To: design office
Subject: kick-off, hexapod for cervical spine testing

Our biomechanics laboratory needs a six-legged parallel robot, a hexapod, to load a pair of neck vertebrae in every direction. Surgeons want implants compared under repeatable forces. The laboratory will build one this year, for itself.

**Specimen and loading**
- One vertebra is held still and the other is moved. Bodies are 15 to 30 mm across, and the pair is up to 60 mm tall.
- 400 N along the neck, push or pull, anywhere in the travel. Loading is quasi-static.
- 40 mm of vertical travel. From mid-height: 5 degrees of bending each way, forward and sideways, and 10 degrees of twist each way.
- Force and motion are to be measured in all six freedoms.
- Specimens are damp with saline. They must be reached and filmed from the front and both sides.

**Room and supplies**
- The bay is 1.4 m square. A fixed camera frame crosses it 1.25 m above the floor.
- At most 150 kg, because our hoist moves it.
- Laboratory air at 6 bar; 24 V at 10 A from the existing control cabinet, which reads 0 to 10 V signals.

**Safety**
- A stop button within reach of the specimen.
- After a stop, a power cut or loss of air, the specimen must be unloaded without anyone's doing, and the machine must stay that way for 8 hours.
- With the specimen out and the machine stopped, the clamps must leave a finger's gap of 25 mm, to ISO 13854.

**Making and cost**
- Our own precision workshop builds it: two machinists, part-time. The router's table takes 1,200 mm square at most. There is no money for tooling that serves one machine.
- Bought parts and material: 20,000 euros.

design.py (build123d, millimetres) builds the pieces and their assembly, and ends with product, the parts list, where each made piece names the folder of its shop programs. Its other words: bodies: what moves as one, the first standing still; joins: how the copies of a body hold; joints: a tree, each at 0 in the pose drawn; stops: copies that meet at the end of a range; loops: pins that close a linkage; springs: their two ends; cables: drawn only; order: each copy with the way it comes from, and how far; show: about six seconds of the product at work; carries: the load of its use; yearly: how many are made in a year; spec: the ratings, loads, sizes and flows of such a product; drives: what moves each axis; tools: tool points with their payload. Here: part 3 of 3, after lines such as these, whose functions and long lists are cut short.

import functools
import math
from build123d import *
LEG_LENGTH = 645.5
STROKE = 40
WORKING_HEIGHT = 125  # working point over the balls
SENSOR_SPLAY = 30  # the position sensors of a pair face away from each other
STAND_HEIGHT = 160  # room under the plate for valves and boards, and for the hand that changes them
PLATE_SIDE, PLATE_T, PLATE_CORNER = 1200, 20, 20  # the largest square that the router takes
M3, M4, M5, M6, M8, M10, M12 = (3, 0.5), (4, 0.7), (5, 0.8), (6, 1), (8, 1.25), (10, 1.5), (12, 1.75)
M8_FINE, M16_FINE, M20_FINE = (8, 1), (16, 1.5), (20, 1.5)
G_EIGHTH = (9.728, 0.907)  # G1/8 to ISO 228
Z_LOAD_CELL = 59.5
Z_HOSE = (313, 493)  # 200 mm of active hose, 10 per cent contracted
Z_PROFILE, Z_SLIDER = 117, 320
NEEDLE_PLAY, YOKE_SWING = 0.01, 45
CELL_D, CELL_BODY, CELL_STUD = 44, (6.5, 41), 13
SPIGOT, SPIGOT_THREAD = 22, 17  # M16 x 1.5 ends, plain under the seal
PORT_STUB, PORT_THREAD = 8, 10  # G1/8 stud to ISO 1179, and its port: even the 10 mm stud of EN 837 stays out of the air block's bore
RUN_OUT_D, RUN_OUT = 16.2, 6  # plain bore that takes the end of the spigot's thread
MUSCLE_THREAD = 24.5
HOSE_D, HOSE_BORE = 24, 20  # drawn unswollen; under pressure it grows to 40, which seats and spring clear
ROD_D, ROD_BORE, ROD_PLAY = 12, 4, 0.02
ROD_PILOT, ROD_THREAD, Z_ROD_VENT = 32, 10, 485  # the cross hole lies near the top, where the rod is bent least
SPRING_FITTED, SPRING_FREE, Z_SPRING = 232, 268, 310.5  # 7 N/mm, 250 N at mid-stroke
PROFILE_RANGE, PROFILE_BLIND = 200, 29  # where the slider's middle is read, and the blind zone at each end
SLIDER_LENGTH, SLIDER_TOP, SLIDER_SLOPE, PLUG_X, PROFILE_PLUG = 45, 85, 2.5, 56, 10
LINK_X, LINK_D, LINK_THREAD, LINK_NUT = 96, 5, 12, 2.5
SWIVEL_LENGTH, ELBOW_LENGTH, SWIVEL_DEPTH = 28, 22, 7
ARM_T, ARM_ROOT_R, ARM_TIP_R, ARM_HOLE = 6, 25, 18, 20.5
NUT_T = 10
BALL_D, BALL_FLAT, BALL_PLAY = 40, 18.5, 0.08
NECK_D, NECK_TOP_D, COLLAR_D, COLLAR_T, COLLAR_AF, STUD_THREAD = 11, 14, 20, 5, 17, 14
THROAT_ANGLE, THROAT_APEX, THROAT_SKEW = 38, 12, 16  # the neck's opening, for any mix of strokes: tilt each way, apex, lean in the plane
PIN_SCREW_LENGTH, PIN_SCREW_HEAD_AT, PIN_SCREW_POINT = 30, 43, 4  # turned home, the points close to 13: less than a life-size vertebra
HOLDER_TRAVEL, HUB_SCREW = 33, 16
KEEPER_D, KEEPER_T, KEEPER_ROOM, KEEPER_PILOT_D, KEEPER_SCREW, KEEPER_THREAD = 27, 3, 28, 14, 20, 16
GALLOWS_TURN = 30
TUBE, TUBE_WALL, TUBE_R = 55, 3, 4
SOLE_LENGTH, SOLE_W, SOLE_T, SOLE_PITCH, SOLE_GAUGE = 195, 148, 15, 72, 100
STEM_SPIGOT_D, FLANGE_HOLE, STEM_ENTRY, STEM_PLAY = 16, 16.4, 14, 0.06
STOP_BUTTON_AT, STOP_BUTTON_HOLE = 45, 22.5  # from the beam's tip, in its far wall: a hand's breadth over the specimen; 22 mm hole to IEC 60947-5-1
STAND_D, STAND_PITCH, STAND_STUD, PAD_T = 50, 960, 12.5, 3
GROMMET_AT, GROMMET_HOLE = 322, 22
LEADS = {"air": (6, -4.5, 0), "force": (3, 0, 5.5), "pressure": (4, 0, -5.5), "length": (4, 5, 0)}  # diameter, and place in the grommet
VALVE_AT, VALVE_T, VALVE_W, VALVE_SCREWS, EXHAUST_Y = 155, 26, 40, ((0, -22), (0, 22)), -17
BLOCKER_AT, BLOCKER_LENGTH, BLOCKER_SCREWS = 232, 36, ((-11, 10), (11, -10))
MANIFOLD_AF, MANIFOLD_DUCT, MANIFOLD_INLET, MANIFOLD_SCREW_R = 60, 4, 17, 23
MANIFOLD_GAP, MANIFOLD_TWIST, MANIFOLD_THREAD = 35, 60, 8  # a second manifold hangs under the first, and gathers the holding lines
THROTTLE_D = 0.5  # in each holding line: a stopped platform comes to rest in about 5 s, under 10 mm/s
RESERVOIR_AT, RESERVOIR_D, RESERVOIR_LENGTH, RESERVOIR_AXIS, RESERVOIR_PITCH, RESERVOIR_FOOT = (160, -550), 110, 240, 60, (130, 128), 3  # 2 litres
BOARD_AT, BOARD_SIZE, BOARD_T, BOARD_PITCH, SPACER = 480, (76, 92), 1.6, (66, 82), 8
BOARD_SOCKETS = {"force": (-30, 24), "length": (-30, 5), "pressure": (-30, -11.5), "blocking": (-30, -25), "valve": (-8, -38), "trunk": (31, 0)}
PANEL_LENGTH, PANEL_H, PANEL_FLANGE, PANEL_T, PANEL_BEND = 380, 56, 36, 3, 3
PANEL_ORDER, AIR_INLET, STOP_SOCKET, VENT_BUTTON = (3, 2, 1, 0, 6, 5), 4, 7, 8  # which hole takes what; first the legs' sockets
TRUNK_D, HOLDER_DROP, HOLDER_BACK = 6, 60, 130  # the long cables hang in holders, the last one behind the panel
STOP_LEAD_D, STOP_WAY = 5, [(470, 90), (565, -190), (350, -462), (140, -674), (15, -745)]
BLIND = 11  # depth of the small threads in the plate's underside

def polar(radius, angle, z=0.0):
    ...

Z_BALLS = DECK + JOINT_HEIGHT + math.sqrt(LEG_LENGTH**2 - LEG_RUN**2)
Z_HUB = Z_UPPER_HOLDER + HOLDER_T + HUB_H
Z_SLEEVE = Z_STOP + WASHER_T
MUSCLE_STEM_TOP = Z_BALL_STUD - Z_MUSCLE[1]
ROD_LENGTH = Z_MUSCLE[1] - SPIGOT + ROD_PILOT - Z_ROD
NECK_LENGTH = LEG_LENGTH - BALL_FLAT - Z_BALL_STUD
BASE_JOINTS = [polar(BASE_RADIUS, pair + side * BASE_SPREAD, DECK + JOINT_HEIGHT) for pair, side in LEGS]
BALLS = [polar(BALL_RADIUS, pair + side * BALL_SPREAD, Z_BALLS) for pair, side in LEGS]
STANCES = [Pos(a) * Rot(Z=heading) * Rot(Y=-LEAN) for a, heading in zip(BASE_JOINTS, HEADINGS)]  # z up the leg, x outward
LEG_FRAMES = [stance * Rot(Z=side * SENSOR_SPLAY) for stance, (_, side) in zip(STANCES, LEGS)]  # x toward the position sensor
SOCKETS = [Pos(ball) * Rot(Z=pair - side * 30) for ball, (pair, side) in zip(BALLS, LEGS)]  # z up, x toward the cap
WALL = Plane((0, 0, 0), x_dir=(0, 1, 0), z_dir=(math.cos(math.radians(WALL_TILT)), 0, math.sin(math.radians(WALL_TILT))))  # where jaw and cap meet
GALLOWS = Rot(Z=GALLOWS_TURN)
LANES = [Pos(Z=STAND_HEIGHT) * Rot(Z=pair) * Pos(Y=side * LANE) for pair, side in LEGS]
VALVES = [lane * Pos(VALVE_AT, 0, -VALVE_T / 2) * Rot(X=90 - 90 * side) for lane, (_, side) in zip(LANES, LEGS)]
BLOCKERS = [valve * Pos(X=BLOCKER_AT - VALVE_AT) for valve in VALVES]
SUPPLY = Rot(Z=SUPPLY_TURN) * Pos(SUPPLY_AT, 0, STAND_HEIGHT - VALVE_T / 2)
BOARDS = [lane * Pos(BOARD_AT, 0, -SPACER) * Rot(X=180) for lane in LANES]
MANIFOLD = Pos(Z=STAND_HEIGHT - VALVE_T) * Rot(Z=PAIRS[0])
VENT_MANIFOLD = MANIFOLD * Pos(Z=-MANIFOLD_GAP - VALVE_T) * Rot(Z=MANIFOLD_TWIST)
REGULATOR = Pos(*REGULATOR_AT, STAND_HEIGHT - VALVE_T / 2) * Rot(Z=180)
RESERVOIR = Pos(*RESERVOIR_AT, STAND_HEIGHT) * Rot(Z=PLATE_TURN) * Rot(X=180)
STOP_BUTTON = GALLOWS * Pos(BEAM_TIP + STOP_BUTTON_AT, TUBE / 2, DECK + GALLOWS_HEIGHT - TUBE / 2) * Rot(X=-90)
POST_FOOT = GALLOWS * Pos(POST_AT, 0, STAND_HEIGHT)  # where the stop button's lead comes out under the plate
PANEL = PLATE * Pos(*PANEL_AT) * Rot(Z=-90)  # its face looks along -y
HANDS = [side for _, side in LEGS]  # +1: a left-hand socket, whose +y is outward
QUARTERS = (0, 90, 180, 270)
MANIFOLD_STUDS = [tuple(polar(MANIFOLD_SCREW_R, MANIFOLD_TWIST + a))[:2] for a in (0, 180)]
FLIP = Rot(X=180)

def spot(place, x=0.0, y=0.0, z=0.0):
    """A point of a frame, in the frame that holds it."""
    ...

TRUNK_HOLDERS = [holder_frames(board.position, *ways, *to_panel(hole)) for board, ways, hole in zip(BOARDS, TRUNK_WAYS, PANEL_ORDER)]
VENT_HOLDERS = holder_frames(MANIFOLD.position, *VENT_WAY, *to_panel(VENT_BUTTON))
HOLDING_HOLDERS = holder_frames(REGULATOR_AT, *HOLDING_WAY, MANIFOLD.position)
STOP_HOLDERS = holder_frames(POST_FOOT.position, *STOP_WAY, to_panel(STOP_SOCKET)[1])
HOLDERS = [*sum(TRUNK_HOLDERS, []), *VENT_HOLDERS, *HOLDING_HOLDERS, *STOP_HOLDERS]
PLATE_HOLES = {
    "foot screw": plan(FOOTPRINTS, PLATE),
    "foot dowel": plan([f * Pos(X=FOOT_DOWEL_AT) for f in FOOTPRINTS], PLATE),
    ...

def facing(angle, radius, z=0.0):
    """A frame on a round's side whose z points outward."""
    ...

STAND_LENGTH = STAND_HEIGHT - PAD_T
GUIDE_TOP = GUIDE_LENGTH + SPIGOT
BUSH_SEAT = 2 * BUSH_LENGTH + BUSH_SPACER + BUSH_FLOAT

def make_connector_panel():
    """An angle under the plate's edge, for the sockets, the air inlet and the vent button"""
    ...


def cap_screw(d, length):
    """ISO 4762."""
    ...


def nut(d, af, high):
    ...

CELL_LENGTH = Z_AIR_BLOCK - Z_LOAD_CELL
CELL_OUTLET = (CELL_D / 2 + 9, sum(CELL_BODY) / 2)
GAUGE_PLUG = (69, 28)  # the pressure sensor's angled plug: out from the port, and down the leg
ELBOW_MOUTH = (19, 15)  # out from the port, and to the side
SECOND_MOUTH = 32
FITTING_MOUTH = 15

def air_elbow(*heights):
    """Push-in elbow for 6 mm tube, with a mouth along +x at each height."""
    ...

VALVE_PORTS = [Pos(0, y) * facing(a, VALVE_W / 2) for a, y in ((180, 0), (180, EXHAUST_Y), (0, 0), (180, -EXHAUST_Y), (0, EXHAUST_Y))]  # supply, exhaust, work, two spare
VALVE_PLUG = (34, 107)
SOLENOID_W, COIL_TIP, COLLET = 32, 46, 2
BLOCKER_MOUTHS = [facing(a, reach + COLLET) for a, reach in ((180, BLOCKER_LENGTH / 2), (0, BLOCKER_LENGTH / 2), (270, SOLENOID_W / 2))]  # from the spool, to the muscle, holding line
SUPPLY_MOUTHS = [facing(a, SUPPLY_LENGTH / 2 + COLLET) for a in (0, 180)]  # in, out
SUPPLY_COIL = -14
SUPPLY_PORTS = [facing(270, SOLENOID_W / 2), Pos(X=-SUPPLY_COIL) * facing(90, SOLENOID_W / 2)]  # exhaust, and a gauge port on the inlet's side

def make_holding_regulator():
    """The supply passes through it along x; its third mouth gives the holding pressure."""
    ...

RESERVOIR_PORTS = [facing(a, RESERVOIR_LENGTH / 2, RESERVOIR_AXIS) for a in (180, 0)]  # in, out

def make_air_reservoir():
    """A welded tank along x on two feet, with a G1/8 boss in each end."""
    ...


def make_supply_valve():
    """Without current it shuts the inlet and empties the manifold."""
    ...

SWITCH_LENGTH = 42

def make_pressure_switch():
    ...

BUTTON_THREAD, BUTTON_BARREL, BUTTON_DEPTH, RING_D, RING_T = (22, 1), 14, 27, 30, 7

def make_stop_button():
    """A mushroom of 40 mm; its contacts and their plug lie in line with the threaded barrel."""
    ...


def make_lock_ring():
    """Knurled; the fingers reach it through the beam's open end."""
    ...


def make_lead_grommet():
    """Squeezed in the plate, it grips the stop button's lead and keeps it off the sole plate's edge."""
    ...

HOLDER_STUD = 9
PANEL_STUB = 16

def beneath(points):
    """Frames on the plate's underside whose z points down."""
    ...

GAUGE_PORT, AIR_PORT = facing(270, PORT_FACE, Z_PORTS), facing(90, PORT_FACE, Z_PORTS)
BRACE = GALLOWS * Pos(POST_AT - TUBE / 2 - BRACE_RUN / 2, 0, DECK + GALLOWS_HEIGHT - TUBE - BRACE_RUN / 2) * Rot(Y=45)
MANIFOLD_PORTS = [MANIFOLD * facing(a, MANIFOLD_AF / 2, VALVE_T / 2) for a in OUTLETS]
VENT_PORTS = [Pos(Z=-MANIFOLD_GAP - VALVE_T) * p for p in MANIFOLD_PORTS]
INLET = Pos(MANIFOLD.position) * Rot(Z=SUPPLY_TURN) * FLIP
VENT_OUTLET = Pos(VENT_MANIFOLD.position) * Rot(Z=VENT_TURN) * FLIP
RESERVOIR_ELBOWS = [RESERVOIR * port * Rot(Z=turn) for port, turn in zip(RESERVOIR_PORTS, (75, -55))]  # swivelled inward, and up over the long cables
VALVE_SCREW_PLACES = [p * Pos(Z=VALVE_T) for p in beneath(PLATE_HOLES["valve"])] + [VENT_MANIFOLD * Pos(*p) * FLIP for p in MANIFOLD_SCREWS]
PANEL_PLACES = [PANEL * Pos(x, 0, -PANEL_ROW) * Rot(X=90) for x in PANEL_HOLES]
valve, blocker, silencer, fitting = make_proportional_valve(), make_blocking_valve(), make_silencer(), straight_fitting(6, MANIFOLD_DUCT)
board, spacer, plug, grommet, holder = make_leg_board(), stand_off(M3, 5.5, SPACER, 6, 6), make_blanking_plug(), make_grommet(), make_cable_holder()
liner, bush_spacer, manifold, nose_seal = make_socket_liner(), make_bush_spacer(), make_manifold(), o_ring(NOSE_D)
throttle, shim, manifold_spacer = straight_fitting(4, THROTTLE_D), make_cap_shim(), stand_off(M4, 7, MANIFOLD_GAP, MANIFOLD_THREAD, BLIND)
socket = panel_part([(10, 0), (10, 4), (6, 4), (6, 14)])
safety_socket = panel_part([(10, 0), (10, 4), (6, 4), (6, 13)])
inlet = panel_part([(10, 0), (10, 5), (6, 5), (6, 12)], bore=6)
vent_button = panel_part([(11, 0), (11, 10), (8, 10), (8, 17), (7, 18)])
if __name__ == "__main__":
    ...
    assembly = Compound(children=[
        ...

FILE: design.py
        *[p * blocker for p in BLOCKERS],  # Blocking valve
        SUPPLY * make_supply_valve(),  # Supply valve
        SUPPLY * SUPPLY_PORTS[1] * make_pressure_switch(),  # Pressure switch
        *[p * fitting for p in [v * VALVE_PORTS[k] for k in (0, 2) for v in VALVES] + MANIFOLD_PORTS],  # Air fitting
        *[p * throttle for p in VENT_PORTS],  # Throttle fitting
        VENT_OUTLET * air_elbow(ELBOW_MOUTH[0], SECOND_MOUTH),  # Twin elbow
        REGULATOR * make_holding_regulator(),  # Holding regulator
        RESERVOIR * make_air_reservoir(),  # Air reservoir
        *[p * Pos(Z=RESERVOIR_FOOT) * cap_screw(4, 12) for p in beneath(PLATE_HOLES["reservoir"])],  # Reservoir screw
        *[p * manifold for p in (MANIFOLD, VENT_MANIFOLD)],  # Manifold
        *[MANIFOLD * Pos(*p) * FLIP * manifold_spacer for p in MANIFOLD_STUDS],  # Manifold spacer
        *[p * cap_screw(4, 35) for p in VALVE_SCREW_PLACES],  # Valve screw
        *[p * spacer for p in beneath(PLATE_HOLES["M3"])],  # Board spacer
        *[b * board for b in BOARDS],  # Leg board
        *[p * Pos(Z=SPACER + BOARD_T) * cap_screw(3, 6) for p in beneath(PLATE_HOLES["M3"])],  # Board screw
        *[p * holder for p in HOLDERS],  # Cable holder
        PANEL * make_connector_panel(),  # Connector panel
        *[p * Pos(Z=PANEL_T) * cap_screw(4, 12) for p in beneath(PLATE_HOLES["panel"])],  # Panel screw
        *[PANEL_PLACES[k] * socket for k in PANEL_ORDER],  # Panel socket
        PANEL_PLACES[STOP_SOCKET] * safety_socket,  # Safety socket
        PANEL_PLACES[AIR_INLET] * inlet,  # Air inlet
        PANEL_PLACES[VENT_BUTTON] * vent_button,  # Vent button
        *[p * Pos(Z=-PANEL_T) * FLIP * nut(16, 24, 8) for p in PANEL_PLACES],  # Panel nut
        STOP_BUTTON * make_stop_button(),  # Stop button
        STOP_BUTTON * Pos(Z=-TUBE_WALL - RING_T) * make_lock_ring(),  # Lock ring
        POST_FOOT * make_lead_grommet(),  # Lead grommet
    ])


# ================================================================ product
NUMBERS = range(1, 7)


def xyz(v):
    return [round(c, 3) for c in v]


def way(place, x=0.0, y=0.0, z=1.0):
    """A direction of a frame, in the frame that holds it."""
    return [round(c, 5) for c in (spot(place, x, y, z) - place.position).normalized()]


def own(name, leg, count=1):
    """The copies of a piece that belong to one leg."""
    return [f"{name}-{(leg - 1) * count + k + 1}" for k in range(count)]


def handed(name, leg):
    return f"{'Left' if HANDS[leg - 1] > 0 else 'Right'} {name}-{(leg + 1) // 2}"


def each(name, count):
    return own(name, 1, count)


def thread(size, male, start, end):
    """A thread between two points; a bare number is a height on the z axis."""
    start, end = [xyz(p) if not isinstance(p, (int, float)) else [0, 0, p] for p in (start, end)]
    return {"male": male, "d": size[0], "pitch": size[1], "from": start, "to": end}


def port(place):
    return thread(G_EIGHTH, False, place.position, spot(place, z=-PORT_THREAD))


def made(folder, material, finish, **more):
    return {"folder": folder, "material": material, "finish": finish, **more}


def bought(name, material, finish, grams, *threads):
    return {"bought": name, "material": material, "finish": finish, "grams": grams, **({"threads": list(threads)} if threads else {})}


ALUMINIUM, STAINLESS, STEEL, BRASS = "aluminium 6061-T6", "stainless steel 303", "mild steel S235", "brass C360"
TEMPERED, HARD_STAINLESS = "alloy steel 42CrMo4", "stainless steel 420"  # both bought quenched and tempered
SHAFT_STEEL, FRAME_STEEL = "hardened shaft steel", "structural steel S355"  # the gallows' tubes and sole bear all six legs at their peak pull
FRAME_PAINT, OLIVE_ZINC, CUP_BLUE, GOLD = "#9aa9c2 paint", "#66785f zinc steel", "#5b8cc4 anodised aluminium", "#c29a32 anodised aluminium"
MUSCLE = "fluidic muscle actuator MAS-20, 200 mm, 6 bar, 1200 N"
UNIVERSAL = "universal joint DIN 808, 12 x 22 x 50, needle bearings"
TRANSDUCER = f"inductive position encoder {PROFILE_RANGE} mm, blind zone {PROFILE_BLIND} mm at each end, 16 bit, 24 V, 0 to 10 V, with captive slider"
PORT_MALE = thread(G_EIGHTH, True, 0, -PORT_STUB)
PANEL_MALE = thread(M16_FINE, True, 0, -PANEL_STUB)
MUSCLE_FEMALE = thread(M16_FINE, False, RUN_OUT, MUSCLE_THREAD)

PIECES = {
    "Base plate": made("base_plate", ALUMINIUM, "#83827a anodised aluminium", threads=[thread(M8, False, (x, y, 0), (x, y, STAND_STUD + 1)) for x, y in PLATE_HOLES["stand"]]),
    "Stand leg": made("stand_leg", ALUMINIUM, "aluminium", threads=[thread(M8, True, STAND_LENGTH + 2.5, STAND_LENGTH + STAND_STUD)]),
    "Foot": made("foot", ALUMINIUM, "#9dadc9 anodised aluminium"),
    "Joint adapter": made("joint_adapter", STAINLESS, "stainless steel"),
    "Air block": made("air_block", ALUMINIUM, "aluminium"),
    "Lower cup": made("lower_cup", ALUMINIUM, CUP_BLUE),
    "Upper cup": made("upper_cup", ALUMINIUM, CUP_BLUE),
    "Guide sleeve": made("guide_sleeve", HARD_STAINLESS, "stainless steel", threads=[thread(M16_FINE, True, GUIDE_TOP - SPIGOT_THREAD, GUIDE_TOP)]),
    "Bush spacer": made("bush_spacer", ALUMINIUM, "aluminium"),
    "Guide rod": made("guide_rod", SHAFT_STEEL, "bright steel", threads=[thread(M8_FINE, False, 0, ROD_THREAD + 2), thread(M8_FINE, True, ROD_LENGTH + 2, ROD_LENGTH + ROD_THREAD)]),
    "Stop screw": made("stop_screw", HARD_STAINLESS, "stainless steel", threads=[thread(M8_FINE, True, 2, ROD_THREAD)]),
    "Muscle stem": made("muscle_stem", HARD_STAINLESS, "stainless steel", threads=[
        thread(M16_FINE, True, SPIGOT_THREAD - SPIGOT, -SPIGOT), thread(M8_FINE, False, ROD_PILOT - SPIGOT, ROD_PILOT + ROD_THREAD + 2 - SPIGOT),
        thread(M20_FINE, True, MUSCLE_STEM_TOP - NUT_T - 4, MUSCLE_STEM_TOP), thread(M10, False, MUSCLE_STEM_TOP, MUSCLE_STEM_TOP - STUD_THREAD - 2)]),
    "Spring seat": made("spring_seat", ALUMINIUM, "#45474a anodised aluminium"),
    "Spring": made("spring", "spring steel", "zinc steel"),
    "Sensor arm": made("sensor_arm", ALUMINIUM, "#e6e9ee anodised aluminium"),
    "Ball stud": made("ball_stud", TEMPERED, "#12806f paint", threads=[thread(M10, True, -2.5, -STUD_THREAD), thread(M10, True, NECK_LENGTH + 2.5, NECK_LENGTH + STUD_THREAD)]),
    "Sensor saddle": made("sensor_saddle", ALUMINIUM, "#e6e9ee anodised aluminium"),
    "Link rod": made("link_rod", "stainless steel 304", "stainless steel"),
    "Left jaw": made("left_jaw", ALUMINIUM, GOLD),
    "Right jaw": made("right_jaw", ALUMINIUM, GOLD),
    "Left cap": made("left_cap", "phosphor bronze", "#d0905f bronze"),
    "Right cap": made("right_cap", "phosphor bronze", "#d0905f bronze"),
    "Socket liner": made("socket_liner", "phosphor bronze", "bronze"),
    "Cap shim": made("cap_shim", "stainless steel 304", "stainless steel"),
    "Socket plate": made("socket_plate", ALUMINIUM, GOLD),
    "Screw sleeve": made("screw_sleeve", STAINLESS, "stainless steel"),
    "Platform disc": made("platform_disc", ALUMINIUM, "#e6e9ee anodised aluminium"),
    "Pedestal": made("pedestal", ALUMINIUM, CUP_BLUE),
    "Drip tray": made("drip_tray", "PA6", "#e6e9ee plastic"),
    "Lower holder": made("lower_holder", BRASS, "brass"),
    "Upper holder": made("upper_holder", BRASS, "brass"),
    "Lower post": made("lower_post", HARD_STAINLESS, "stainless steel"),
    "Upper post": made("upper_post", HARD_STAINLESS, "stainless steel"),
    "Hanging stem": made("hanging_stem", STEEL, OLIVE_ZINC),
    "Holder keeper": made("holder_keeper", HARD_STAINLESS, "stainless steel"),
    "Stem flange": made("stem_flange", STEEL, OLIVE_ZINC),
    "Adapter plate": made("adapter_plate", ALUMINIUM, CUP_BLUE),
    "Head plate": made("head_plate", STEEL, FRAME_PAINT),
    "Sole plate": made("sole_plate", FRAME_STEEL, FRAME_PAINT),
    "Gallows beam": made("gallows_beam", FRAME_STEEL, FRAME_PAINT),
    "Gallows post": made("gallows_post", FRAME_STEEL, FRAME_PAINT),
    "Gallows brace": made("gallows_brace", FRAME_STEEL, FRAME_PAINT),
    "Manifold": made("manifold", ALUMINIUM, "aluminium"),
    "Connector panel": made("connector_panel", "aluminium 5052-H32", "aluminium"),
    "Leg board": made("leg_board", "FR4", "green"),
    "Lower vertebra": bought("anatomical model of vertebra C6, enlarged", "PA6", "#b09666 plastic", 150),
    "Upper vertebra": bought("anatomical model of vertebra C5, enlarged", "PA6", "#b09666 plastic", 170),
    "Muscle lower end": bought(MUSCLE, "aluminium", "aluminium", 85, MUSCLE_FEMALE),
    "Muscle hose": bought(MUSCLE, "rubber CR", "#3a3936 rubber", 36),
    "Muscle upper end": bought(MUSCLE, "aluminium", "aluminium", 85, MUSCLE_FEMALE),
    "Lower yoke": bought(UNIVERSAL, "steel", "#e8ecf2 metal", 41),
    "Joint cross": bought(UNIVERSAL, "steel", "#e8ecf2 metal", 13),
    "Upper yoke": bought(UNIVERSAL, "steel", "#e8ecf2 metal", 41),
    "Force sensor": bought("force sensor 2 kN tension and compression, 350 ohm bridge, 2 mV/V, M12 studs, M8 plug", "stainless steel", "#b9c8e4 metal", 280,
                           thread(M12, True, CELL_BODY[0], -CELL_STUD), thread(M12, True, CELL_BODY[1], CELL_LENGTH + CELL_STUD)),
    "Pressure sensor": bought("pressure sensor 0 to 10 bar, 24 V, 0 to 10 V, G1/8 x 8 to ISO 1179-2 with seal, angled plug", "stainless steel", "#e01414 plastic", 90, PORT_MALE),
    "Position sensor": bought(TRANSDUCER, "aluminium", "#f0f2f4 anodised aluminium", 380),
    "Magnet slider": bought(TRANSDUCER, "PA6", "#5b8cc4 plastic", 30, thread(M5, False, (SLIDER_TOP, 0, 0), (SLIDER_TOP - 7.5, 0, 0))),
    "Sensor clamp": bought("mounting clamp for the position encoder's profile", "aluminium", "#f0f2f4 anodised aluminium", 3),
    "Angle joint": bought("angle ball joint M5 for the position encoder's slider", "steel", "zinc steel", 14, thread(M5, False, ELBOW_LENGTH, ELBOW_LENGTH - SWIVEL_DEPTH - 3), thread(M5, True, (SLIDER_TOP - LINK_X, 0, 0), (SLIDER_TOP - LINK_X - 6, 0, 0))),
    "Axial joint": bought("axial ball joint M5", "steel", "zinc steel", 15, thread(M5, False, -SWIVEL_LENGTH, SWIVEL_DEPTH + 3 - SWIVEL_LENGTH), thread(M5, True, 0, ARM_T + 4.5)),
    "Ball": bought("hardened and ground steel ball 40 mm, tapped M10", "stainless steel 420", "#5d6f8a steel", 250, thread(M10, False, -BALL_FLAT, STUD_THREAD + 2 - BALL_FLAT)),
    "Guide bush": bought("linear ball bearing LM12, 12 x 21 x 30, without seals", "steel", "bright steel", 40),
    "Pointed screw": bought(f"cone-point cap screw M5 x {PIN_SCREW_LENGTH}, A2-70", "stainless steel", "stainless steel", 6, thread(M5, True, 0, PIN_SCREW_POINT - PIN_SCREW_LENGTH)),
    "Hub screw": bought(f"brass-tipped cap screw M5 x {HUB_SCREW}", "steel", "zinc steel", 4, thread(M5, True, 0, -HUB_SCREW)),
    "Air elbow": bought("push-in elbow G1/8 with seal, for 6 mm tube", "brass", "nickel", 14, PORT_MALE),
    "Air fitting": bought("push-in fitting G1/8 with seal, for 6 mm tube", "brass", "nickel", 10, PORT_MALE),
    "Proportional valve": bought("proportional directional valve MPYE-5-1/8, 24 V, 1.1 A at full stroke, 0 to 10 V", "aluminium", "aluminium", 290, *[port(p) for p in VALVE_PORTS]),
    "Blocking valve": bought("3/2 solenoid poppet valve, tight both ways, 24 V 2 W, for 6 mm and 4 mm tube", "aluminium", "black plastic", 110),
    "Supply valve": bought("3/2 solenoid shut-off and exhaust valve, normally closed, 24 V 2 W, for 6 mm tube", "aluminium", "black plastic", 160, *[port(p) for p in SUPPLY_PORTS]),
    "Pressure switch": bought("pressure switch G1/8 with seal, opens under 5 bar, 24 V 2 A", "brass", "nickel", 40, PORT_MALE),
    "Throttle fitting": bought(f"push-in fitting G1/8 with seal and {THROTTLE_D} mm orifice, for 4 mm tube", "brass", "nickel", 10, PORT_MALE),
    "Twin elbow": bought("push-in elbow G1/8 with seal, two outlets for 6 mm tube", "brass", "nickel", 22, PORT_MALE),
    "Holding regulator": bought("relieving pressure regulator 0.5 to 4 bar, supply passed through, locking knob, for 6 mm tube", "aluminium", "black plastic", 120),
    "Air reservoir": bought("air reservoir 2 l, 16 bar, on feet, two G1/8 ports", "stainless steel", "stainless steel", 1500, *[port(p) for p in RESERVOIR_PORTS]),
    "Vent button": bought("key-operated push-button valve 2/2, latching, 0.6 mm exhaust throttle, for 6 mm tube", "brass", "#2a5caa plastic", 35, PANEL_MALE),
    "Manifold spacer": bought("hexagon spacer M4 x 35, male and female", "brass", "nickel", 12, thread(M4, True, 0, -MANIFOLD_THREAD), thread(M4, False, MANIFOLD_GAP, MANIFOLD_GAP - BLIND)),
    "Blanking plug": bought("blanking plug G1/8 with seal, DIN 908", "brass", "nickel", 6, PORT_MALE),
    "Silencer": bought("sintered silencer G1/8", "bronze", "bronze", 8, PORT_MALE),
    "Board spacer": bought("hexagon spacer M3 x 8, male and female", "brass", "nickel", 2, thread(M3, True, 0, -6), thread(M3, False, SPACER, SPACER - 6)),
    "Grommet": bought("slit multi-hole grommet 22 x 20, for cables of 3, 4, 4 and 6 mm", "rubber EPDM", "#83827a rubber", 8),
    "Cable holder": bought("stand-off cable clip, 60 high, for 6 mm cable, M4 stud", "PA6", "black plastic", 5, thread(M4, True, 0, -HOLDER_STUD)),
    "Rubber pad": bought("self-adhesive rubber pad 46 x 3", "rubber NBR", "black rubber", 6),
    "Panel socket": bought("M12 panel socket, 12 poles, 30 V 1.5 A", "brass", "nickel", 20, PANEL_MALE),
    "Safety socket": bought("M12 panel socket, 8 poles, 30 V 2 A", "brass", "nickel", 20, PANEL_MALE),  # no leg's plug fits it
    "Air inlet": bought("bulkhead push-in fitting with non-return valve, for 6 mm tube", "brass", "nickel", 25, PANEL_MALE),
    "Stop button": bought("emergency stop button 22 mm, 40 mm mushroom on a yellow collar, latching, two break contacts, 24 V 2 A, keyed plug", "PA6", "red plastic", 45,
                          thread(BUTTON_THREAD, True, 0, -BUTTON_BARREL)),
    "Lock ring": bought("knurled lock ring M22 x 1, for a push button", "PA6", "black plastic", 3, thread(BUTTON_THREAD, False, 0, RING_T)),
    "Lead grommet": bought("sleeve grommet 10 x 20, for 5 mm cable", "rubber EPDM", "black rubber", 2),
    "O-ring": {"bought": "ORING 16x2"},
    "Sleeve O-ring": {"bought": "ORING 28x2"},
    "Stop washer": {"bought": "ISO7089 M12"},
    "Foot dowel": {"bought": "ISO2338 6x28"},
    "Socket dowel": {"bought": "ISO2338 5x30"},
    "Cap dowel": {"bought": "ISO2338 4x12"},
    "Cup dowel": {"bought": "ISO2338 4x12"},
    "Cross pin": {"bought": "ISO2338 4x20"},
    "Cup nut": {"bought": "ISO4035 M20x1.5"},
    "Sensor nut": {"bought": "ISO4035 M12"},
    "Link nut": {"bought": "ISO4035 M5"},
    "Panel nut": {"bought": "ISO4035 M16x1.5"},
    "Foot screw": {"bought": "ISO10642 M10x35"},
    "Keeper screw": {"bought": f"ISO10642 M6x{KEEPER_SCREW}", "finish": "stainless steel"},
    "Saddle screw": {"bought": "ISO10642 M4x12"},
    "Clamp screw": {"bought": "ISO4762 M4x12", "finish": "zinc steel"},
    "Panel screw": {"bought": "ISO4762 M4x12"},
    "Valve screw": {"bought": "ISO4762 M4x35"},
    "Board screw": {"bought": "ISO4762 M3x6"},
    "Cup screw": {"bought": "ISO4762 M4x30"},
    "Reservoir screw": {"bought": "ISO4762 M4x12"},
    "Short cap screw": {"bought": "ISO4762 M5x20", "finish": "zinc steel"},
    "Long cap screw": {"bought": "ISO4762 M5x45", "finish": "zinc steel"},
    "Disc screw": {"bought": "ISO4762 M6x25"},
    "Pedestal screw": {"bought": "ISO4762 M6x50"},
    "Stem screw": {"bought": "ISO7380 M6x16", "finish": "blackened steel"},
    "Head screw": {"bought": "ISO7380 M8x20", "finish": "blackened steel"},
    "Gallows screw": {"bought": "ISO7380 M10x30", "finish": "blackened steel"},
}

# ---------------------------------------------------------------- bodies and joints
LOWER_LEG = {"Upper yoke": 1, "Joint adapter": 1, "Force sensor": 1, "Sensor nut": 2, "Air block": 1, "Pressure sensor": 1, "Air elbow": 1, "Lower cup": 1, "Guide sleeve": 1, "Guide bush": 2,
             "Bush spacer": 1, "Stop washer": 1, "Sleeve O-ring": 1, "Cup screw": 4, "Muscle lower end": 1, "Muscle hose": 1, "Spring": 1,
             "Sensor saddle": 2, "Saddle screw": 2, "Position sensor": 1, "Sensor clamp": 4, "Clamp screw": 4}
UPPER_LEG = {"Muscle upper end": 1, "Guide rod": 1, "Stop screw": 1, "Muscle stem": 1, "Cup dowel": 2, "Upper cup": 1, "Sensor arm": 1, "Cup nut": 1, "Ball stud": 1, "Ball": 1,
             "Magnet slider": 1, "Angle joint": 1, "Link rod": 1, "Axial joint": 1, "Link nut": 3}
PLATFORM = {"Platform disc": 1, "Left jaw": 3, "Right jaw": 3, "Left cap": 3, "Right cap": 3, "Socket plate": 6, "Socket liner": 12, "Cap shim": 6, "Cap dowel": 12, "Screw sleeve": 12, "Long cap screw": 12, "Short cap screw": 6,
            "Socket dowel": 12, "Disc screw": 18, "Pedestal": 1, "Drip tray": 1, "Lower holder": 1, "Pedestal screw": 4, "Lower post": 4, "Pointed screw": 4, "Lower vertebra": 1}


def copies(counts, leg=1):
    return [copy for name, count in counts.items() for copy in own(name, leg, count)]


UPPER_HOLDER = {"Upper holder": 1, "Hub screw": 4, "Upper post": 4, "Upper vertebra": 1}
BODIES = {"frame": ["Base plate-1"], "platform": copies(PLATFORM), "upper holder": copies(UPPER_HOLDER) + own("Pointed screw", 2, 4)}
JOINTS, LOOPS, STOPS, SPRINGS, DRIVES, JOINS = [], [], [], [], [], []
for n, stance, ball_centre in zip(NUMBERS, STANCES, BALLS):
    seals, seats, pins = own("O-ring", n, 2), own("Spring seat", n, 2), own("Cross pin", n, 2)
    cross_body, lower, upper, centre = f"cross {n}", f"lower leg {n}", f"upper leg {n}", xyz(stance.position)
    BODIES[cross_body] = own("Joint cross", n)
    BODIES[lower] = copies(LOWER_LEG, n) + [seals[0], seats[0], pins[1]]
    BODIES[upper] = copies(UPPER_LEG, n) + [seals[1], seats[1]]
    JOINTS += [  # the universal joint's range is its own; the strokes use 10 degrees of it
        {"name": f"sway {n}", "type": "hinge", "on": "frame", "moves": cross_body, "at": centre, "axis": way(stance, 1, 0, 0), "range": [-YOKE_SWING, YOKE_SWING]},
        {"name": f"lean {n}", "type": "hinge", "on": cross_body, "moves": lower, "at": centre, "axis": way(stance, 0, 1, 0), "range": [-YOKE_SWING, YOKE_SWING]},
        {"name": f"leg {n}", "type": "slide", "on": lower, "moves": upper, "at": xyz(spot(stance, z=Z_SLEEVE + BUSH_SEAT / 2)), "axis": way(stance), "range": [-STROKE / 2, STROKE / 2]},
    ]
    if n == 1:  # all six balls tilt this far along their sockets' split, and further across it
        JOINTS.append({"name": "ball 1", "type": "ball", "on": upper, "moves": "platform", "at": xyz(ball_centre), "axis": way(stance), "range": [-THROAT_ANGLE, THROAT_ANGLE]})
    else:
        LOOPS.append({"type": "ball", "between": [upper, "platform"], "at": xyz(ball_centre), "axis": way(stance)})
    STOPS += [{"joint": f"leg {n}", "at": end * STROKE / 2, "between": [f"Stop screw-{n}", f"{name}-{n}"]} for end, name in ((-1, "Air block"), (1, "Stop washer"))]
    SPRINGS += [{"copy": f"{name}-{n}", "from": [lower, xyz(spot(stance, z=z0))], "to": [upper, xyz(spot(stance, z=z1))]}
                for name, (z0, z1) in (("Spring", (Z_SPRING, Z_SPRING + SPRING_FITTED)), ("Muscle hose", Z_HOSE))]
    # The speed is an estimate. Rated is the net pull at mid-stroke and 6 bar, peak the muscle's limit at the longest leg.
    DRIVES.append({"joint": f"leg {n}", "by": [f"Muscle lower end-{n}", f"Muscle upper end-{n}"], "rated": 545, "peak": 1200, "speed": 50})
    JOINS += [[pins[0], f"Foot-{n}", "press"], [pins[1], f"Joint adapter-{n}", "press"], [f"Foot dowel-{n}", f"Foot-{n}", "press"], [f"Grommet-{n}", "Base plate-1", "press"]]
    JOINS += [[copy, f"Muscle stem-{n}", "press"] for copy in own("Cup dowel", n, 2)]
    JOINS += [[copy, f"Position sensor-{n}", "clamp"] for copy in own("Sensor clamp", n, 4)]
    JOINS += [[copy, handed("jaw", n), "press"] for copy in own("Cap dowel", n, 2)]
    JOINS += [[copy, handed(half, n), "glue"] for copy, half in zip(own("Socket liner", n, 2), ("jaw", "cap"))]
JOINTS.append({"name": "holder height", "type": "slide", "on": "frame", "moves": "upper holder", "at": [0, 0, Z_HUB - STEM_ENTRY / 2], "axis": [0, 0, 1], "range": [0, HOLDER_TRAVEL],
               "holds_by": ["Hub screw-1", "Hanging stem-1"]})
STOPS += [{"joint": "holder height", "at": 0, "between": ["Upper holder-1", "Holder keeper-1"]}, {"joint": "holder height", "at": HOLDER_TRAVEL, "between": ["Hub screw-2", "Hanging stem-1"]}]
JOINS += [[copy, "Platform disc-1", "press"] for copy in each("Socket dowel", 12)]
JOINS += [[f"{level} post-{k}", f"{level} holder-1", "press"] for level in ("Lower", "Upper") for k in range(1, 5)]
JOINS.append(["Lead grommet-1", "Base plate-1", "press"])
JOINS.append(["Drip tray-1", "Platform disc-1", "glue"])  # silicone sealant, also round the pedestal
JOINS += [[f"Rubber pad-{k}", f"Stand leg-{k}", "glue"] for k in range(1, 5)]
JOINS += [[f"{a}-1", f"{b}-1", "weld"] for a, b in (  # MAG fillet and mitre welds; the stem is plug-welded from above
    ("Gallows post", "Sole plate"), ("Gallows beam", "Gallows post"), ("Gallows brace", "Gallows post"), ("Gallows brace", "Gallows beam"), ("Head plate", "Gallows beam"), ("Hanging stem", "Stem flange"))]


# ---------------------------------------------------------------- order of assembly
# Thread lock goes on the guide rod, the stop screw, the keeper's screw, the cup nut and both ends of the ball stud.
# The muscle is a wearing part and gets none: it is greased and tightened on sleeve and stem to 25 N m, while all three hexagons lie open.
# Cup nut and ball stud are tightened against the upper cup. The liners are bedded in retaining compound, which sets while they are closed on their ball.
# The plate lies upside down while its underside is fitted, then upright on trestles; the stand legs come last.
# The sockets go onto the disc one by one on the bench; pedestal, drip tray and lower holder follow.
# The platform then hangs from a hoist: each leg is screwed to its stud,
# and each foot in turn is swung to its place, screwed down and dowelled.
# A leg is changed from above, the platform propped: hose and three plugs off at the leg, the foot's cross pin out, the ball stud unscrewed.
ABOVE, BELOW = [0, 0, 1], [0, 0, -1]


def put(what, side=None, travel=40):
    step = {"put": [what] if isinstance(what, str) else what}
    return {**step, "from": side, "travel": travel} if side else step


def group(name, steps, side, travel):
    return [{"group": name, "steps": steps}, put(f"@{name}", side, travel)]


def leg_steps(n):
    frame, stance = LEG_FRAMES[n - 1], STANCES[n - 1]
    up, down, out, left, right = way(frame), way(frame, z=-1), way(frame, 1, 0, 0), way(frame, 0, 1, 0), way(frame, 0, -1, 0)
    seals, seats, pins, bushes, nuts = own("O-ring", n, 2), own("Spring seat", n, 2), own("Cross pin", n, 2), own("Guide bush", n, 2), own("Link nut", n, 3)

    def one(*names):
        return [f"{name}-{n}" for name in names]

    plunger = [put(one("Muscle stem")), put(own("Cup dowel", n, 2), up), put(seals[1], down), put(one("Guide rod"), down, 50)]
    cell = [put(one("Force sensor")), *[put(copy, side) for copy, side in zip(own("Sensor nut", n, 2), (down, up))]]
    link = [put(one("Link rod")), put(nuts[0], down), put(nuts[1], up), put(one("Angle joint"), down), put(one("Axial joint"), up)]
    return [
        put(one("Guide sleeve")), put(bushes[1], down, 100), put(one("Bush spacer"), down, 70), put(bushes[0], down), put(seals[0], up),
        put(one("Muscle lower end", "Muscle hose", "Muscle upper end"), up),
        *group(f"plunger {n}", plunger, up, 390), put(one("Stop washer"), down), put(one("Stop screw"), down), put(one("Sleeve O-ring"), down, 50),
        put(one("Air block"), down, 50), put(one("Lower cup"), down, 220), put(own("Cup screw", n, 4), down),
        put(own("Sensor saddle", n, 2), out), put(own("Saddle screw", n, 2), out),
        put(one("Position sensor", "Magnet slider"), out),
        *[put(own("Sensor clamp", n, 4)[k::2], side) for k, side in enumerate((left, right))], put(own("Clamp screw", n, 4), out),
        put(seats[0], up, 320), put(one("Spring"), up, 320), put(seats[1], up, 80), put(one("Upper cup"), up, 130),
        *group(f"link {n}", link, out, 30), put(one("Sensor arm"), up), put(one("Cup nut") + [nuts[2]], up),
        put(one("Pressure sensor"), right), put(one("Air elbow"), left), *group(f"force sensor {n}", cell, down, 40), put(one("Joint adapter"), down),
        put(one("Upper yoke", "Joint cross", "Lower yoke"), down), put(pins[1], way(stance, 0, 1, 0)),
        put(one("Foot"), down), put(pins[0], way(stance, 1, 0, 0)),
    ]


def socket_steps(n):
    """The jaw lies with its split upward, and all else is laid in from above."""
    cap_side, liners = way(SOCKETS[n - 1] * WALL.location), own("Socket liner", n, 2)
    return [
        put(handed("jaw", n)), put(own("Cap dowel", n, 2), cap_side), put(liners[0], cap_side), put(f"Cap shim-{n}", cap_side),
        *group(f"ball {n}", [put(f"Ball stud-{n}"), put(f"Ball-{n}", way(STANCES[n - 1]))], cap_side, 60), put(liners[1], cap_side), put(handed("cap", n), cap_side, 60),
        put(own("Screw sleeve", n, 2), cap_side), put(own("Long cap screw", n, 2) + own("Short cap screw", n), cap_side, 50),
    ]


def fitted(first, copies_and_ports):
    """A valve or manifold with all that is screwed into its ports."""
    return [put(first), *[put(copy, way(place)) for copy, place in copies_and_ports]]


def valve_steps(n):
    fittings = [f"Air fitting-{n}", f"Silencer-{n}", f"Air fitting-{6 + n}", *own("Blanking plug", n, 2)]
    return fitted(f"Proportional valve-{n}", [(copy, VALVES[n - 1] * p) for copy, p in zip(fittings, VALVE_PORTS)][::-1])


def holder_steps(level, side, first_screw):
    screws = [put(f"Pointed screw-{first_screw + k}", xyz(polar(1, a))) for k, a in enumerate(QUARTERS)]
    return [put(each(f"{level} post", 4), side), put(f"{level} vertebra-1", side, 60), *screws]


VALVE_SCREW_COPIES = each("Valve screw", len(VALVE_SCREW_PLACES))
ORDER = [put("Base plate-1")]
for n in NUMBERS:
    ORDER += group(f"valves {n}", valve_steps(n), BELOW, 40)
ORDER += [put(each("Blocking valve", 6) + ["Holding regulator-1"], BELOW)]
ORDER += group("supply valve", fitted("Supply valve-1", zip(("Silencer-7", "Pressure switch-1"), [SUPPLY * p for p in SUPPLY_PORTS])), BELOW, 40)
ORDER += group("air supply", fitted("Manifold-1", zip(own("Air fitting", 3, 6), MANIFOLD_PORTS)), BELOW, 40)
ORDER += [put(VALVE_SCREW_COPIES[:-2], BELOW), put("Air elbow-7", BELOW), put(each("Manifold spacer", 2), BELOW)]
ORDER += group("holding lines", fitted("Manifold-2", zip(each("Throttle fitting", 6), VENT_PORTS)), BELOW, 40) + [put(VALVE_SCREW_COPIES[-2:], BELOW), put("Twin elbow-1", BELOW, 20)]
ORDER += group("reservoir", fitted("Air reservoir-1", zip(("Air elbow-8", "Air elbow-9"), RESERVOIR_ELBOWS)), BELOW, 40) + [put(each("Reservoir screw", 4), BELOW)]
ORDER += [put(each("Board spacer", 24), BELOW), put(each("Leg board", 6), BELOW), put(each("Board screw", 24), BELOW)]
ORDER += [put(each("Cable holder", len(HOLDERS)), BELOW), put("Connector panel-1", BELOW), put(each("Panel screw", 3), BELOW),
          put(each("Panel socket", 6) + ["Safety socket-1", "Air inlet-1", "Vent button-1"], way(PANEL_PLACES[0])), put(each("Panel nut", 9), way(PANEL_PLACES[0], z=-1))]
ORDER += [put(each("Grommet", 6), ABOVE), put("Lead grommet-1", BELOW)]
HEXAPOD = [put("Platform disc-1"), put(each("Socket dowel", 12), ABOVE)]
for n in NUMBERS:
    HEXAPOD += [put(f"Socket plate-{n}", BELOW), *group(f"ball joint {n}", socket_steps(n), BELOW, 40), put(own("Disc screw", n, 3), ABOVE)]
HEXAPOD += [put("Pedestal-1", ABOVE), put("Drip tray-1", ABOVE), put("Lower holder-1", ABOVE), put(each("Pedestal screw", 4), BELOW, 60)]
for n, stance in zip(NUMBERS, STANCES):
    HEXAPOD += group(f"leg {n}", leg_steps(n), way(stance, z=-1), 40)
ORDER += group("hexapod", HEXAPOD, ABOVE, 40)
for n in NUMBERS:
    ORDER += [put(f"Foot screw-{n}", BELOW), put(f"Foot dowel-{n}", BELOW)]
ORDER += holder_steps("Lower", ABOVE, 1)

ORDER += group("gallows", [
    put("Sole plate-1"), put("Gallows post-1", ABOVE), put("Gallows beam-1", ABOVE, 60), put("Gallows brace-1", way(BRACE, z=-1), 60), put("Head plate-1", BELOW),
    put("Adapter plate-1", BELOW), put(each("Head screw", 4), BELOW),
    *group("stem", [put("Stem flange-1"), put("Hanging stem-1", BELOW)], BELOW, 40), put(each("Stem screw", 4), BELOW),
    put("Stop button-1", way(STOP_BUTTON)), {"put": ["Lock ring-1"], "path": [xyz(Vector(way(STOP_BUTTON)) * -BUTTON_DEPTH), xyz(polar(-2 * STOP_BUTTON_AT, GALLOWS_TURN))]},
    put("Upper holder-1", BELOW), put("Holder keeper-1", BELOW), put("Keeper screw-1", BELOW, 50),
    *[put(f"Hub screw-{k + 1}", xyz(polar(1, a))) for k, a in enumerate(QUARTERS)], *holder_steps("Upper", BELOW, 5),
], ABOVE, 60)
ORDER += [put(each("Gallows screw", 6), ABOVE), put(each("Stand leg", 4), BELOW), put(each("Rubber pad", 4), BELOW)]


# ---------------------------------------------------------------- hoses and cables
def run(d, finish, *stations):
    """A cable through (body, point, direction) stations; without a direction it flows on between its neighbours."""
    through = []
    for k, (body, point, *heading) in enumerate(stations):
        direction = Vector(heading[0]) if heading else (stations[k + 1][1] - point).normalized() + (point - stations[k - 1][1]).normalized()
        through.append([body, xyz(point), xyz(direction.normalized())])
    return {"d": d, "finish": finish, "through": through}


def leaving(place, body="frame"):
    return body, place.position, way(place)


def entering(place):
    return "frame", place.position, way(place, z=-1)


def behind(hole):
    return PANEL_PLACES[hole] * Pos(Z=-PANEL_STUB) * FLIP


def held(holders):
    return [("frame", spot(holder, z=HOLDER_DROP), way(holder, 1, 0, 0)) for holder in holders]


def under(x, y, drop):
    return "frame", Vector(x, y, STAND_HEIGHT - drop)


def in_gallows():
    """The stop button's lead runs inside beam and post, and down through sole plate and base plate."""
    along, corner = way(GALLOWS, 1, 0, 0), STOP_BUTTON.position.Z - STAND_HEIGHT
    in_beam = [("frame", point, along) for point in (spot(STOP_BUTTON, 18, 0, -BUTTON_DEPTH - 18), spot(POST_FOOT, -TUBE / 2, 0, corner))]
    return in_beam + [("frame", spot(POST_FOOT, z=z), BELOW) for z in (corner - TUBE / 2, PLATE_T + SOLE_T + 4, -4)]


def leg_cables(n):
    frame, stance, lane, valve_frame, side, body = LEG_FRAMES[n - 1], STANCES[n - 1], LANES[n - 1], VALVES[n - 1], HANDS[n - 1], f"lower leg {n}"
    outward, inward = way(lane, 1, 0, 0), way(lane, -1, 0, 0)

    def round_leg(radius, angle, z):
        return body, spot(stance, *polar(radius, angle, z))

    def through_plate(name):
        return [("frame", spot(lane * Pos(X=GROMMET_AT), *LEADS[name][1:], z), BELOW) for z in (PLATE_T + 4, -1)]

    def to_board(name):
        mouth = BOARDS[n - 1] * Pos(*BOARD_SOCKETS[name], BOARD_T + 8)
        return ("frame", spot(mouth, -24, 0, 24), outward), entering(mouth)

    def sensor(name, drop, *on_leg):
        d, dx, dy = LEADS[name]
        return run(d, LEAD_GREY, *on_leg, *through_plate(name), ("frame", spot(lane, GROMMET_AT + dx + drop, dy, -drop), outward), *to_board(name))

    splay = side * SENSOR_SPLAY
    blocker_frame, trunk = BLOCKERS[n - 1], BOARDS[n - 1] * Pos(*BOARD_SOCKETS["trunk"], BOARD_T + 8)
    return [
        run(6, HOSE_BLUE, leaving(frame * AIR_PORT * ELBOW_OUT, body), round_leg(52, 140 + splay / 2, 104), round_leg(88, 176, 55),
            *through_plate("air"), ("frame", spot(lane, GROMMET_AT - 30, 0, -26), inward), entering(blocker_frame * BLOCKER_MOUTHS[1])),
        run(6, HOSE_BLUE, leaving(valve_frame * VALVE_PORTS[2] * Pos(Z=FITTING_MOUTH)), entering(blocker_frame * BLOCKER_MOUTHS[0])),
        run(4, HOSE_BLUE, leaving(blocker_frame * BLOCKER_MOUTHS[2]), ("frame", spot(lane, BLOCKER_AT - 24, -side * 44, -30)), ("frame", spot(lane, VALVE_AT - 30, -side * 30, -68)),
            entering(VENT_PORTS[n - 1] * Pos(Z=FITTING_MOUTH))),
        run(6, HOSE_BLUE, leaving(MANIFOLD_PORTS[n - 1] * Pos(Z=FITTING_MOUTH)), entering(valve_frame * VALVE_PORTS[0] * Pos(Z=FITTING_MOUTH))),
        sensor("force", 38, leaving(frame * facing(90, CELL_OUTLET[0], Z_LOAD_CELL + CELL_OUTLET[1]), body), round_leg(56 + side * 8, 100 + splay, 64), round_leg(56 + side * 10, 148, 28)),
        sensor("pressure", 54, leaving(frame * GAUGE_PORT * facing(0, GAUGE_PLUG[1], GAUGE_PLUG[0]), body), round_leg(85 - side * 17, -122 + splay * 0.7, 84), round_leg(80 - side * 16, -163, 44)),
        sensor("length", 22, leaving(frame * Pos(PLUG_X, 0, Z_PROFILE - PROFILE_PLUG) * FLIP, body), round_leg(54, side * 52, 58), round_leg(42, side * 122, 24)),
        run(4, LEAD_GREY, leaving(valve_frame * Pos(Y=VALVE_PLUG[1]) * facing(0, VALVE_PLUG[0])), ("frame", spot(lane, GROMMET_AT - 30, side * 80, -56)),
            ("frame", spot(lane, GROMMET_AT + 60, 30 + side * 20, -68)), *to_board("valve")),
        run(3, LEAD_GREY, leaving(blocker_frame * facing(90, COIL_TIP)), ("frame", spot(lane, BLOCKER_AT + 24, side * 68, -16), outward),
            ("frame", spot(lane, GROMMET_AT + 30, side * 36, -28)), *to_board("blocking")),
        run(TRUNK_D, "black rubber", leaving(trunk), *held(TRUNK_HOLDERS[n - 1]), entering(behind(PANEL_ORDER[n - 1]))),
    ]


def to_safety_socket(start, across):
    """A lead from the supply valve, over the long cables, to the safety socket."""
    return run(3, LEAD_GREY, leaving(start), ("frame", spot(SUPPLY, 70, 74 + across, -4)), ("frame", spot(behind(STOP_SOCKET), across, 14, HOLDER_BACK)),
               entering(behind(STOP_SOCKET) * Pos(across / 2, 2)))


# Supplies, from the control cabinet (24 V, 10 A) by one 12-core cable to each leg's panel socket and on to its board:
#   24 V for the valve, 1.1 A a leg at full spool stroke and 0.1 A centred: 1.5 A fuse, 3 A diode, and two return cores of its own.
#   24 V for the sensors, 0.15 A a leg, with its own fuse and return: position sensor (0.1 A), pressure sensor (0.02 A), 5 V regulator.
#   5 V, 25 mA, made on the board: the force sensor's bridge and its amplifier.
#   24 V safe, 0.1 A a leg, through the cabinet's safety relay: the blocking valve, with its diode on the board.
#   Signals: the valve's set point in, 0 to 10 V, on a pair of its own; length and pressure out, 0 to 10 V, and force out, 0.5 to 4.5 V,
#   all read against a sense core that carries no current.
# The safety socket's eight poles go to the safety relay: both contacts of the stop button, the pressure switch, and the supply valve's coil (0.1 A).
#   The stop button, a supply under 5 bar or a power cut drops the relay: the supply valve shuts and empties the manifold,
#   and the blocking valves part the muscles from their proportional valves and join them to the holding line.
# Air, 6 bar, filtered: inlet with its non-return valve, reservoir, through the regulator's body, supply valve, manifold, proportional valve,
#   blocking valve, hose, air block, guide rod, muscle.
# Holding line, without any power: reservoir, regulator, second manifold, throttle, blocking valve, muscle. The regulator is locked at about 2.0 bar,
#   where the legs just carry the platform at mid-stroke, and is set anew for each pair's height. A stop therefore unloads the specimen by itself, and the platform creeps to that height and stays there.
#   The regulator makes up leaks; with the laboratory's line off, the reservoir does so for some ten hours.
# The vent button is for service, and takes a key: specimen out, upper holder locked up, line off. It empties reservoir and legs in about three minutes.
HOSE_BLUE, LEAD_GREY = "#8fa6c4 plastic", "#8e9094 plastic"
ELBOW_OUT = facing(0, ELBOW_MOUTH[1], ELBOW_MOUTH[0])
CABLES = [cable for n in NUMBERS for cable in leg_cables(n)] + [
    run(6, HOSE_BLUE, leaving(behind(AIR_INLET)), under(-140, -475, 36), under(-40, -530, 47), entering(RESERVOIR_ELBOWS[0] * ELBOW_OUT)),
    run(6, HOSE_BLUE, leaving(RESERVOIR_ELBOWS[1] * ELBOW_OUT), under(190, -420, 22), entering(REGULATOR * BLOCKER_MOUTHS[0])),
    run(6, HOSE_BLUE, leaving(REGULATOR * BLOCKER_MOUTHS[1]), under(-15, -445, 38), under(-75, -445, 32), entering(SUPPLY * SUPPLY_MOUTHS[0])),
    run(6, HOSE_BLUE, leaving(REGULATOR * BLOCKER_MOUTHS[2]), *held(HOLDING_HOLDERS), entering(VENT_OUTLET * facing(0, ELBOW_MOUTH[1], SECOND_MOUTH))),
    run(6, HOSE_BLUE, leaving(SUPPLY * SUPPLY_MOUTHS[1]), ("frame", spot(SUPPLY, -110, 0, -32), way(SUPPLY, -1, 0, 0)), entering(INLET * ELBOW_OUT)),
    run(6, HOSE_BLUE, leaving(VENT_OUTLET * ELBOW_OUT), *held(VENT_HOLDERS[:1]), ("frame", spot(SUPPLY, 110, 80, -70)), *held(VENT_HOLDERS[1:]), entering(behind(VENT_BUTTON))),
    to_safety_socket(SUPPLY * Pos(X=SUPPLY_COIL) * facing(90, COIL_TIP), 5),
    to_safety_socket(SUPPLY * SUPPLY_PORTS[1] * Pos(Z=SWITCH_LENGTH), -5),
    run(STOP_LEAD_D, "black rubber", leaving(STOP_BUTTON * Pos(Z=-BUTTON_DEPTH) * FLIP), *in_gallows(), *held(STOP_HOLDERS), under(-50, -695, 30), under(-100, -630, 28),
        entering(behind(STOP_SOCKET) * Pos(Y=-3))),
]


# ---------------------------------------------------------------- show
WORKING_POINT = Vector(0, 0, Z_BALLS + WORKING_HEIGHT)


def pose(shift, turn, seconds=0.8):
    move = Pos(WORKING_POINT + Vector(shift)) * Rot(*turn) * Pos(-WORKING_POINT)
    return {"move": {f"leg {n}": round((spot(move, *b) - a).length - LEG_LENGTH, 1) for n, a, b in zip(NUMBERS, BASE_JOINTS, BALLS)}, "seconds": seconds}


SHOW = [
    pose((0, 0, -8), (0, 0, 0), 0.6),  # traction
    pose((2, 0, -8), (0, -8, 0)), pose((-2, 0, -8), (0, 6, 0)),  # flexion and extension
    pose((0, 2, -11), (7, 0, 0)), pose((0, -2, -11), (-7, 0, 0)),  # bending to each side
    pose((0, 0, -11), (0, 0, 12)), pose((0, 0, -11), (0, 0, -12)),  # twist
    pose((0, 0, -22), (0, 0, 0), 0.6), pose((0, 0, 0), (0, 0, 0)),
]

FLOWS = [
    {"of": "air", "bar": 6, "bore": MANIFOLD_DUCT, "in": xyz(spot(INLET, ELBOW_MOUTH[1] - 2, 0, ELBOW_MOUTH[0])), "out": xyz(spot(MANIFOLD_PORTS[0], z=FITTING_MOUTH - 2))},
    {"of": "air", "bar": 6, "bore": ROD_BORE, "in": xyz(spot(LEG_FRAMES[0] * AIR_PORT, ELBOW_MOUTH[1] - 2, 0, ELBOW_MOUTH[0])), "out": xyz(spot(LEG_FRAMES[0], 0, (ROD_D + HOSE_BORE) / 4, Z_ROD_VENT))},
]

product = {
    "name": "Hexapod spine-testing parallel robot",
    "yearly": 1,
    "pieces": PIECES,
    "bodies": BODIES,
    "joins": JOINS,
    "joints": JOINTS,
    "loops": LOOPS,
    "stops": STOPS,
    "springs": SPRINGS,
    "drives": DRIVES,
    "tools": [{"on": "Lower holder-1", "at": xyz(WORKING_POINT), "payload_kg": 40}],
    "cables": CABLES,
    "order": ORDER,
    "show": SHOW,
    "carries": [{"on": ["Lower holder-1"], "newtons": 400}],
    "spec": {"grams": 137000, "volts": 24, "flows": FLOWS},
}
